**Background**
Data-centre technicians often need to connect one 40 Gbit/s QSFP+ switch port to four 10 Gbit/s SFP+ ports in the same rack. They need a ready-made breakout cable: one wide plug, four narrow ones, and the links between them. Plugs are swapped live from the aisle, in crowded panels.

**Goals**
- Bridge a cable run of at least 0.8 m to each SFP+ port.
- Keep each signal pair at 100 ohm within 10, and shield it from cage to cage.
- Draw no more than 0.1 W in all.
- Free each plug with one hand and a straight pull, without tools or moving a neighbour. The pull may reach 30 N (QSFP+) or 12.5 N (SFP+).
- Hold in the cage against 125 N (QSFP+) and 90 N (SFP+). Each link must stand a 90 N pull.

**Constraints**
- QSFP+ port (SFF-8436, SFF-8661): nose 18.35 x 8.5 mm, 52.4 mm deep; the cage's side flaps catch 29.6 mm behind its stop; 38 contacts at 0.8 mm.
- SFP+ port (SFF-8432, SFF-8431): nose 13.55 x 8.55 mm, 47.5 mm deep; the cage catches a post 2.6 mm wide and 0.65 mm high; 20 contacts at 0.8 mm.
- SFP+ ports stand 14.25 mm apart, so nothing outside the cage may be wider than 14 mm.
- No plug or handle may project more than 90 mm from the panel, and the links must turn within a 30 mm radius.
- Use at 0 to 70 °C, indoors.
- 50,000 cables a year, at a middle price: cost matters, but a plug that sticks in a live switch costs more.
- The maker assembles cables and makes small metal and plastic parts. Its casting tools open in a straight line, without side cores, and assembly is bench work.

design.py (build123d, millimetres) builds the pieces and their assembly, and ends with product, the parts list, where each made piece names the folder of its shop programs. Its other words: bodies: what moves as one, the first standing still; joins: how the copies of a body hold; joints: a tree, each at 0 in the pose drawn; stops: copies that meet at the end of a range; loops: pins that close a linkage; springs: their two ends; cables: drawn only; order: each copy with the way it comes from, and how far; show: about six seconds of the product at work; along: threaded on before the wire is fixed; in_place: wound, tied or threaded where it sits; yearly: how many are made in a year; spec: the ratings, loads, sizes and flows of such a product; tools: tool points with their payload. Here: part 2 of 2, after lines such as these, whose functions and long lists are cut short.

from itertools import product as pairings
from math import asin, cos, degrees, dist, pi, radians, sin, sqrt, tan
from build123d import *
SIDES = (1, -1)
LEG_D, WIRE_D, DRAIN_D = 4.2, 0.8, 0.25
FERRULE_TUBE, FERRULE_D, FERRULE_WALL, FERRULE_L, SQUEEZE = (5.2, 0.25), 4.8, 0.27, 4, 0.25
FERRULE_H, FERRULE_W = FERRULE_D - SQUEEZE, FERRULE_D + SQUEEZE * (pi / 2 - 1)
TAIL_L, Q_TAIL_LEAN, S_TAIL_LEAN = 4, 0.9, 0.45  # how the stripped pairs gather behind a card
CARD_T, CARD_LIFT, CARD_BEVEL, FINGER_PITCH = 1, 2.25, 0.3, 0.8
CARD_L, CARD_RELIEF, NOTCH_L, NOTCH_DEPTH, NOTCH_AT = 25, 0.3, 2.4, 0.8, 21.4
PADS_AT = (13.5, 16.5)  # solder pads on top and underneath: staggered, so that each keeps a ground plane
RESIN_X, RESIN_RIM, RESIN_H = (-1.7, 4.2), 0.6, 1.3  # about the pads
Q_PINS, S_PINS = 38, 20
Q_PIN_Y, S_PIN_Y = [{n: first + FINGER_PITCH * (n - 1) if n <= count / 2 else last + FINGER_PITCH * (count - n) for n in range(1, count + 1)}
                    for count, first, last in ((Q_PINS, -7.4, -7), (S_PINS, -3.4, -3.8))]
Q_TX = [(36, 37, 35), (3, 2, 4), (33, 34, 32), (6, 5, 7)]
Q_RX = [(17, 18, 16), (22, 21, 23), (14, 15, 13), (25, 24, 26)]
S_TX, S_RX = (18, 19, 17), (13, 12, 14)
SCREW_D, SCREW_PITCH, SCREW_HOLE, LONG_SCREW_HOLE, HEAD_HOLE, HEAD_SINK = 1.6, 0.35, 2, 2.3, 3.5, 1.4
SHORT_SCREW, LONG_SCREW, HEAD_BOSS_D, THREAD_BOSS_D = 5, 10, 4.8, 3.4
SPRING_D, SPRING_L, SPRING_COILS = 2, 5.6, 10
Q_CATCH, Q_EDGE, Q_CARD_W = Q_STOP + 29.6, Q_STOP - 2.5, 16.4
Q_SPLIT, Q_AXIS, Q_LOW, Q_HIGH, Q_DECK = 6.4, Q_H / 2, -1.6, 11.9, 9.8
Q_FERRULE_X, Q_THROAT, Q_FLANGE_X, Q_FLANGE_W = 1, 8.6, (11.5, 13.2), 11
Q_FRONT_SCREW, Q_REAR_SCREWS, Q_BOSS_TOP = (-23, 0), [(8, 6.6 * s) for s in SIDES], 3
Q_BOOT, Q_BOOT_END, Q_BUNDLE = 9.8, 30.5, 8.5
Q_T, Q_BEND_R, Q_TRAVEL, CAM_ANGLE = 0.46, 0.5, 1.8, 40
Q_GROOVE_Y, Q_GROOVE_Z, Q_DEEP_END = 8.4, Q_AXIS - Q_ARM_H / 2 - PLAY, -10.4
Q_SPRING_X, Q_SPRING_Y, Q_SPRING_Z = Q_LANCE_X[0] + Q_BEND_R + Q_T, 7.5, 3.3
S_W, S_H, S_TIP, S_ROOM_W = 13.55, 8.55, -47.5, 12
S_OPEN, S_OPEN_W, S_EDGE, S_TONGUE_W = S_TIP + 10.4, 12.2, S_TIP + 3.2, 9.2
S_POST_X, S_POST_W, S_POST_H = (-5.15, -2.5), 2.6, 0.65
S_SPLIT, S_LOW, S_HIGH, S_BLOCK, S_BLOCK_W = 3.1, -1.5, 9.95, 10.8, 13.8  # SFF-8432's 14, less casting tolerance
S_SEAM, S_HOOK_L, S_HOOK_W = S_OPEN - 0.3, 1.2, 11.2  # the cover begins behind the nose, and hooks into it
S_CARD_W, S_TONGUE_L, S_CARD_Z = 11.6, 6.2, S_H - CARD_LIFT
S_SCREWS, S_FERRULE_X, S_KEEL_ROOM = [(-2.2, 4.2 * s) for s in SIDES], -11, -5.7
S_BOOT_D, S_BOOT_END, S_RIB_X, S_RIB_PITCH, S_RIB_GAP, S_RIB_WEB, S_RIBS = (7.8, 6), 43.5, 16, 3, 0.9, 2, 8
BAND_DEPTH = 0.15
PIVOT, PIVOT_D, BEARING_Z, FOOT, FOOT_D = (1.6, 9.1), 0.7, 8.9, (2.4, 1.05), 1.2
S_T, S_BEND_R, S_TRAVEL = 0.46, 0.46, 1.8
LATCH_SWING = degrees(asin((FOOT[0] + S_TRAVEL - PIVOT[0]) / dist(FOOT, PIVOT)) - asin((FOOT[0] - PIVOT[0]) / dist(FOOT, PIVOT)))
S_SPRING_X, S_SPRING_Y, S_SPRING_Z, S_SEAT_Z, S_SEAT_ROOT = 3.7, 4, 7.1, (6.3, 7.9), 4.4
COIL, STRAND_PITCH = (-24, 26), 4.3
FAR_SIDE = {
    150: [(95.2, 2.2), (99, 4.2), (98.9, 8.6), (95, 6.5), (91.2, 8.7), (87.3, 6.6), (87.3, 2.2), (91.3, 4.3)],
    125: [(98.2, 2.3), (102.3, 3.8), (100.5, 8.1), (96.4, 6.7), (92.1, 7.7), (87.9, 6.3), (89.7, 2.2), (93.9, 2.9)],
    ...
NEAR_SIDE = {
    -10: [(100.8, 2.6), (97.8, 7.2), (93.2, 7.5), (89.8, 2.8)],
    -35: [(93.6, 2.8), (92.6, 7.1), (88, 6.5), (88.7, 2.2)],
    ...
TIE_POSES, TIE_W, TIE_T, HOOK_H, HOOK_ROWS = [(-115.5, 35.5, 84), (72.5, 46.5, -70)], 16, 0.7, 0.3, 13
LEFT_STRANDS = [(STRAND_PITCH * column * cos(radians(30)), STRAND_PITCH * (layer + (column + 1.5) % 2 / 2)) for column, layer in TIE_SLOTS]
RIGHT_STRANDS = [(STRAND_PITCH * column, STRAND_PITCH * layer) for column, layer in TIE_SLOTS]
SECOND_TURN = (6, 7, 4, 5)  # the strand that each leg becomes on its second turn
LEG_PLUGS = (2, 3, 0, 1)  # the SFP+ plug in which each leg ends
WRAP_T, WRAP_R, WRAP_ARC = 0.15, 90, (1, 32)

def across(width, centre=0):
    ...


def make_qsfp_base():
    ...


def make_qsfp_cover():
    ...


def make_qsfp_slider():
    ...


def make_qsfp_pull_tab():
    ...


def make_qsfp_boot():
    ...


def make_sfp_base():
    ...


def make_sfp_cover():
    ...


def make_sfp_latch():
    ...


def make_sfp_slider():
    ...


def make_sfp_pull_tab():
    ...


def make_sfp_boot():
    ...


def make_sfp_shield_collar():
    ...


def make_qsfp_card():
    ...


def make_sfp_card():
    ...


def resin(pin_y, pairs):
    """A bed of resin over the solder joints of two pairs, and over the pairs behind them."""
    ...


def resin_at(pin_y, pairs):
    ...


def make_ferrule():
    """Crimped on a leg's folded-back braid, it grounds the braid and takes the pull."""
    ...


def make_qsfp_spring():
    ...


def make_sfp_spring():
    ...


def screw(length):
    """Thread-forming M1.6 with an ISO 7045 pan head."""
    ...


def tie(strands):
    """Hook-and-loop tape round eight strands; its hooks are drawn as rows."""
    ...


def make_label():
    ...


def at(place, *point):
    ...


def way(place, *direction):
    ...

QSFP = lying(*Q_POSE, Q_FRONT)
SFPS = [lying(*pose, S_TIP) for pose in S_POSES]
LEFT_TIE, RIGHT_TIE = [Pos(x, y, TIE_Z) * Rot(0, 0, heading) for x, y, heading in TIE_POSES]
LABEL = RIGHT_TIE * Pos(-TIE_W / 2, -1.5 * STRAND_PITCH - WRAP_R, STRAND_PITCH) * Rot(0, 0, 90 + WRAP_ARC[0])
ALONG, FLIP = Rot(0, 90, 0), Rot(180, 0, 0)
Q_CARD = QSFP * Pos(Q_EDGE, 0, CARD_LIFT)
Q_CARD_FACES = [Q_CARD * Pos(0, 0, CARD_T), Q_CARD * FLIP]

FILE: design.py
Q_BEDS = [face * Pos(x, resin_at(Q_PIN_Y, pairs[::2])) for face, x in zip(Q_CARD_FACES, PADS_AT) for pairs in (Q_TX, Q_RX)]
S_CARDS = [p * Pos(S_EDGE, 0, S_CARD_Z) * FLIP for p in SFPS]
Q_CORNERS = [(-1, -1), (1, -1), (1, 1), (-1, 1)]

Q_SPRINGS = [QSFP * Pos(Q_SPRING_X, Q_SPRING_Y * s, Q_SPRING_Z) * ALONG for s in SIDES]
S_SPRINGS = [p * Pos(S_SPRING_X, S_SPRING_Y * s, S_SPRING_Z) * ALONG for p in SFPS for s in SIDES]
S_HEADS = [p * Pos(x, y, BAND_DEPTH + HEAD_SINK) * FLIP for p in SFPS for x, y in S_SCREWS]

def leg(k):
    """A leg's points and directions, from its ferrule in the QSFP+ plug round the coil to its SFP+ plug."""
    def coil(table, strand):
        return [(Vector(*COIL) + Vector(row[strand][0], 0, row[strand][1]).rotate(Axis.Z, angle), None) if row[strand]
                else (at(end := LABEL * Rot(0, 0, WRAP_ARC[1] - WRAP_ARC[0]), WRAP_R), way(end, 0, -1)) for angle, row in table.items()]

    def through(place, strand):
        return [(at(place, x, *strand), way(place, 1)) for x in across(TIE_W)]

    def turn(strand):
        return through(LEFT_TIE, LEFT_STRANDS[strand]) + coil(FAR_SIDE, strand) + through(RIGHT_TIE, RIGHT_STRANDS[(strand + 2) % 8])

    (y, z), plug = Q_CORNERS[k], SFPS[LEG_PLUGS[k]]
    spread, close = (FERRULE_W, FERRULE_H), (STRAND_PITCH, STRAND_PITCH)
    points = [(at(QSFP, x, y * w / 2, Q_AXIS + z * h / 2), way(QSFP, 1))
              for x, (w, h) in ((Q_FERRULE_X, spread), (Q_FERRULE_X + FERRULE_L, spread), (Q_FLANGE_X[0], close), (Q_BOOT_END, close))]
    points += turn(k) + coil(NEAR_SIDE, k) + turn(SECOND_TURN[k])
    points += [(at(plug, x, 0, S_SPLIT), way(plug, -1)) for x in (S_BOOT_END + 8, S_FERRULE_X)]
    chords = [(b - a).normalized() for (a, _), (b, _) in zip(points, points[1:])]
    return [["frame", p, d if d is not None else (chords[i - 1] + chords[i]).normalized()] for i, (p, d) in enumerate(points)]


def tail(face, pad_x, ys, k, lean):
    """Wire k of a pair, from its solder pad through the resin, and on past the screw bosses."""
    y, r = ys[k] if k < 2 else (ys[0] + ys[1]) / 2, WIRE_D / 2
    z = r if k < 2 else r + sqrt((r + DRAIN_D / 2) ** 2 - r ** 2)
    return [at(face, pad_x, ys[k], DRAIN_D / 2), *[at(face, pad_x + RESIN_X[1] - back, y, z) for back in (1.7, 0)], at(face, CARD_L + TAIL_L, y * lean, z + 0.3)]


def wires(lane):
    """The six conductors of a leg, each from its pad on the QSFP+ card to its pad on the SFP+ card."""
    plug = LEG_PLUGS[lane]
    for q_pair, s_pair in ((Q_TX[lane], S_RX), (Q_RX[lane], S_TX)):
        under = q_pair[0] <= Q_PINS / 2
        q_ys, s_ys = [-Q_PIN_Y[n] if under else Q_PIN_Y[n] for n in q_pair], [S_PIN_Y[n] for n in s_pair]
        for k, (d, finish) in enumerate([(WIRE_D, "#7db8dc plastic")] * 2 + [(DRAIN_D, "copper")]):
            start = [["frame", p, way(QSFP, 1)] for p in tail(Q_CARD_FACES[under], PADS_AT[under], q_ys, k, Q_TAIL_LEAN)]
            end = [["frame", p, way(SFPS[plug], -1)] for p in tail(S_CARDS[plug] * Pos(0, 0, CARD_T), PADS_AT[0], s_ys, k, S_TAIL_LEAN)]
            yield {"d": d, "finish": finish, "through": start + leg(lane) + end[::-1]}

if __name__ == "__main__":
    sfp_base, sfp_cover, sfp_card, sfp_resin = make_sfp_base(), make_sfp_cover(), make_sfp_card(), resin(S_PIN_Y, [S_TX, S_RX])
    latch, slider, tab, boot, collar = make_sfp_latch(), make_sfp_slider(), make_sfp_pull_tab(), make_sfp_boot(), make_sfp_shield_collar()
    qsfp_resin, ferrule = resin(Q_PIN_Y, Q_TX[::2]), make_ferrule()
    qsfp_spring, sfp_spring = make_qsfp_spring(), make_sfp_spring()
    short_screw, long_screw = screw(SHORT_SCREW), screw(LONG_SCREW)
    assembly = Compound(children=[
        QSFP * make_qsfp_base(),  # QSFP base-1
        QSFP * make_qsfp_cover(),  # QSFP cover-1
        Q_CARD * make_qsfp_card(),  # QSFP card-1
        *[p * qsfp_resin for p in Q_BEDS],  # QSFP joint cover
        QSFP * make_qsfp_slider(),  # QSFP slider-1
        QSFP * make_qsfp_pull_tab(),  # QSFP pull tab-1
        QSFP * Pos(0, 0, Q_AXIS) * make_qsfp_boot(),  # QSFP boot-1
        *[p * sfp_base for p in SFPS],  # SFP base
        *[p * sfp_cover for p in SFPS],  # SFP cover
        *[p * sfp_card for p in S_CARDS],  # SFP card
        *[p * Pos(PADS_AT[0], resin_at(S_PIN_Y, [S_TX, S_RX]), CARD_T) * sfp_resin for p in S_CARDS],  # SFP joint cover
        *[p * latch for p in SFPS],  # SFP latch
        *[p * slider for p in SFPS],  # SFP slider
        *[p * tab for p in SFPS],  # SFP pull tab
        *[p * Pos(0, 0, S_SPLIT) * boot for p in SFPS],  # SFP boot
        *[p * Pos(0, 0, S_H / 2) * collar for p in SFPS],  # SFP shield collar
        *[p * Pos(S_FERRULE_X, 0, S_SPLIT) * ALONG * ferrule for p in SFPS],  # Ferrule
        *[QSFP * Pos(Q_FERRULE_X, y * FERRULE_W / 2, Q_AXIS + z * FERRULE_H / 2) * ALONG * ferrule for y, z in Q_CORNERS],  # Ferrule
        *[p * sfp_spring for p in S_SPRINGS],  # SFP spring
        *[p * qsfp_spring for p in Q_SPRINGS],  # QSFP spring
        *[p * short_screw for p in S_HEADS + [QSFP * Pos(*Q_FRONT_SCREW, HEAD_SINK) * FLIP]],  # Short screw
        *[QSFP * Pos(x, y, Q_LOW + HEAD_SINK) * FLIP * long_screw for x, y in Q_REAR_SCREWS],  # Long screw
        LEFT_TIE * tie(LEFT_STRANDS),  # Left tie-1
        RIGHT_TIE * tie(RIGHT_STRANDS),  # Right tie-1
        LABEL * make_label(),  # Label-1
    ])


def made(name, material, finish, **more):
    return {name: {"folder": name.lower().replace(" ", "_"), "material": material, "finish": finish, **more}}


def forming_screw(length):
    thread = {"male": True, "d": SCREW_D, "pitch": -SCREW_PITCH, "from": [0, 0, 0], "to": [0, 0, -length]}
    return {"bought": f"thread-forming pan head screw M1.6x{length}", "material": "steel", "finish": "zinc steel", "threads": [thread]}


def sfp_steps(n, p):
    up, down, pair = way(p, 0, 0, 1), way(p, 0, 0, -1), (2 * n - 1, 2 * n)
    return [
        {"group": f"release {n}", "steps": [
            {"put": [f"SFP slider-{n}"]},
            {"put": [f"SFP pull tab-{n}"], "from": way(p, 1), "travel": 10}]},
        {"group": f"paddle {n}", "steps": [{"put": [f"SFP card-{n}"]}, {"put": [f"SFP joint cover-{n}"], "in_place": "poured"}]},
        # Lubricant: PTFE grease on the latch's ridge and feet, and on the slider's deck and cheeks.
        # The springs go into open channels, which the boot's flange then slides over
        {"group": f"SFP {n}", "steps": [
            {"put": [f"SFP base-{n}"]},
            {"put": [f"SFP latch-{n}"], "from": down, "travel": 15},
            {"put": [f"@release {n}"], "from": down, "travel": 15},
            {"put": [f"SFP spring-{k}" for k in pair], "from": down, "travel": 10},
            {"put": [f"@paddle {n}"], "path": [way(p, 0, 0, -1.5), way(p, 7.5), way(p, 0, 0, -10)]},
            {"put": [f"Ferrule-{n}"], "from": down, "travel": 10},
            {"put": [f"SFP boot-{n}"], "path": [way(p, 15.5), way(p, 0, 0, 15)]},
            {"put": [f"SFP cover-{n}"], "turn": {"at": at(p, S_SEAM), "axis": way(p, 0, 1), "angle": 15}, "path": [way(p, 2), way(p, 0, 0, -15)]},
            {"put": [f"Short screw-{k}" for k in pair], "from": down, "travel": 10},
            {"put": [f"SFP shield collar-{n}"], "in_place": "opened"}]},
        {"put": [f"@SFP {n}"], "from": up, "travel": 30}]


PLUGS = list(enumerate(SFPS, 1))
UP, DOWN, BACK = way(QSFP, 0, 0, 1), way(QSFP, 0, 0, -1), way(QSFP, 1)
product = {
    "name": "QSFP+ to 4 x SFP+ passive copper breakout cable",
    "yearly": 50000,
    "pieces": {
        **made("QSFP base", "zinc", "nickel"), **made("QSFP cover", "zinc", "nickel"),
        **made("SFP base", "zinc", "nickel"), **made("SFP cover", "zinc", "nickel"), **made("SFP latch", "zinc", "nickel"),
        **made("QSFP slider", "stainless steel 304", "stainless steel"), **made("SFP slider", "stainless steel 304", "stainless steel"),
        **made("SFP shield collar", "stainless spring steel 301", "stainless steel", flexible=True),
        **made("QSFP pull tab", "PA6 V0", "#3fbf78 plastic", flexible=True), **made("SFP pull tab", "PA6 V0", "black plastic", flexible=True),
        # The boots are of a polyurethane elastomer, which bonds to the PVC jackets
        **made("QSFP boot", "TPE", "black rubber"), **made("SFP boot", "TPE", "black rubber"),
        **made("QSFP card", "FR4", "green"), **made("SFP card", "FR4", "green"),
        **{f"{plug} joint cover": {"bought": "UV-curing potting resin", "material": "resin", "finish": "#e6dca8 plastic", "grams": 0.05} for plug in ("QSFP", "SFP")},
        **made("Ferrule", "copper", "copper", set=True),
        **made("SFP spring", "stainless steel 304", "stainless steel"), **made("QSFP spring", "stainless steel 304", "stainless steel"),
        "Short screw": forming_screw(SHORT_SCREW), "Long screw": forming_screw(LONG_SCREW),
        **{name: {"bought": "hook-and-loop cable tie 16 mm", "material": "fabric", "finish": "black fabric", "grams": 0.6} for name in ("Left tie", "Right tie")},
        "Label": {"bought": "wrap-round cable label 48 mm, blank", "material": "PET", "finish": "white plastic", "grams": 0.1},
    },
    "bodies": {"frame": ["QSFP base-1"], "QSFP release": ["QSFP slider-1", "QSFP pull tab-1"],
               **{f"release {n}": [f"SFP slider-{n}", f"SFP pull tab-{n}"] for n, p in PLUGS},
               **{f"latch {n}": [f"SFP latch-{n}"] for n, p in PLUGS}},
    # Also, the shells clamp the ferrules; on the legs, ferrules are crimped, boots moulded and cards soldered
    "joins": [["QSFP pull tab-1", "QSFP slider-1", "overmould"], *[[f"QSFP joint cover-{n}", "QSFP card-1", "glue"] for n in (1, 2, 3, 4)],
              *[[f"SFP pull tab-{n}", f"SFP slider-{n}", "overmould"] for n, p in PLUGS],
              *[[f"SFP joint cover-{n}", f"SFP card-{n}", "glue"] for n, p in PLUGS]],
    "joints": [{"name": "QSFP pull", "type": "slide", "on": "frame", "moves": "QSFP release",
                "at": at(QSFP, 0, 0, Q_AXIS), "axis": BACK, "range": [0, Q_TRAVEL]},
               *[{"name": f"pull {n}", "type": "slide", "on": "frame", "moves": f"release {n}",
                  "at": at(p, S_SEAT_ROOT, 0, S_SPRING_Z), "axis": way(p, 1), "range": [0, S_TRAVEL]} for n, p in PLUGS],
               *[{"name": f"latch {n}", "type": "hinge", "on": "frame", "moves": f"latch {n}",
                  "at": at(p, PIVOT[0], 0, PIVOT[1]), "axis": way(p, 0, -1), "range": [0, LATCH_SWING]} for n, p in PLUGS]],
    "stops": [*[{"joint": "QSFP pull", "at": end, "between": ["QSFP slider-1", "QSFP base-1"]} for end in (0, Q_TRAVEL)],
              *[{"joint": f"pull {n}", "at": end, "between": [f"SFP slider-{n}", f"SFP {half}-{n}"]}
                for n, p in PLUGS for end, half in ((0, "base"), (S_TRAVEL, "cover"))],
              *[{"joint": f"latch {n}", "at": 0, "between": [f"SFP latch-{n}", f"SFP base-{n}"]} for n, p in PLUGS]],
    # The slider's notches carry the latch's feet both ways, so its springs also hold the post up
    "loops": [{"between": [f"release {n}", f"latch {n}"], "type": "slot", "at": at(p, FOOT[0], 0, FOOT[1]), "axis": way(p, 0, 1), "along": way(p, 0, 0, 1)} for n, p in PLUGS],
    "springs": [*[{"copy": f"SFP spring-{k + 1}", "from": [f"release {k // 2 + 1}", p.position], "to": ["frame", at(p, 0, 0, SPRING_L)]} for k, p in enumerate(S_SPRINGS)],
                *[{"copy": f"QSFP spring-{k}", "from": ["QSFP release", p.position], "to": ["frame", at(p, 0, 0, SPRING_L)]} for k, p in enumerate(Q_SPRINGS, 1)]],
    # Four jackets, then the conductors that run inside them, each as a cable of its own
    "cables": [{"d": LEG_D, "finish": "black rubber", "through": leg(k)} for k in range(4)] + [wire for k in range(4) for wire in wires(k)],
    # Pull tabs are moulded in place. Cards, ferrules and boots go in on their legs, each SFP+ leg through its tab's eye
    "order": [
        {"group": "QSFP paddle", "steps": [{"put": ["QSFP card-1"]}, {"put": [f"QSFP joint cover-{n}" for n in (1, 2, 3, 4)], "in_place": "poured"}]},
        {"group": "QSFP release", "steps": [{"put": ["QSFP slider-1"]}, {"put": ["QSFP pull tab-1"], "from": BACK, "travel": 10}]},
        {"group": "QSFP lid", "steps": [{"put": ["QSFP cover-1"]}, {"put": ["@QSFP release"], "from": BACK, "travel": 45}]},
        {"put": ["QSFP base-1"]},
        {"put": ["@QSFP paddle"], "from": UP, "travel": 10},
        *[{"put": [f"Ferrule-{k}"], "from": UP, "travel": 12} for k in range(5, 9)],
        {"put": ["QSFP boot-1", "QSFP spring-1", "QSFP spring-2"], "from": UP, "travel": 12},
        {"put": ["@QSFP lid"], "from": UP, "travel": 15},
        {"put": ["Short screw-9", "Long screw-1", "Long screw-2"], "from": DOWN, "travel": 15},
        *[step for n, p in PLUGS for step in sfp_steps(n, p)],
        {"put": ["Label-1"], "in_place": "wound"},
        {"put": ["Left tie-1", "Right tie-1"], "in_place": "wound"}],
    "show": [{"move": {"QSFP pull": Q_TRAVEL}, "seconds": 0.8}, {"move": {"QSFP pull": 0}, "seconds": 0.4},
             *[{"move": {f"pull {n}": end}, "seconds": seconds} for n, p in PLUGS for end, seconds in ((S_TRAVEL, 0.8), (0, 0.4))]],
    "spec": {"mates": [["QSFP cover-1", "QSFP module"], ["SFP base-1", "SFP module"]],
             # Each SFP+ plug is swapped in the same way, by its own tab
             "swap": {"pull": BACK, "grip": "QSFP pull tab-1", "release": "QSFP pull", "tools": False},
             "work": [{"drive": "pull 1", "by": "finger", "out": "latch 1", "travel": 13}],
             # Extraction, latch and cable pull. The QSFP+ latch load, which four shoulders share, stands on one
             "loads": [{"joint": "QSFP pull", "newtons": 30}, {"joint": "pull 1", "newtons": 12.5},
                       {"on": "SFP latch-1", "newtons": 90, "way": way(SFPS[0], -1), "at": at(SFPS[0], S_POST_X[1], 0, S_H + S_POST_H / 2)},
                       {"on": "QSFP base-1", "newtons": 125, "way": way(QSFP, -1), "at": at(QSFP, Q_CATCH, Q_GROOVE_Y, Q_GROOVE_Z + 0.5)},
                       {"on": "Ferrule-1", "newtons": 90, "way": way(SFPS[0], 1)}, {"on": "Ferrule-5", "newtons": 90, "way": BACK}],
             "volts": 3.3, "watts": 0.075},
}
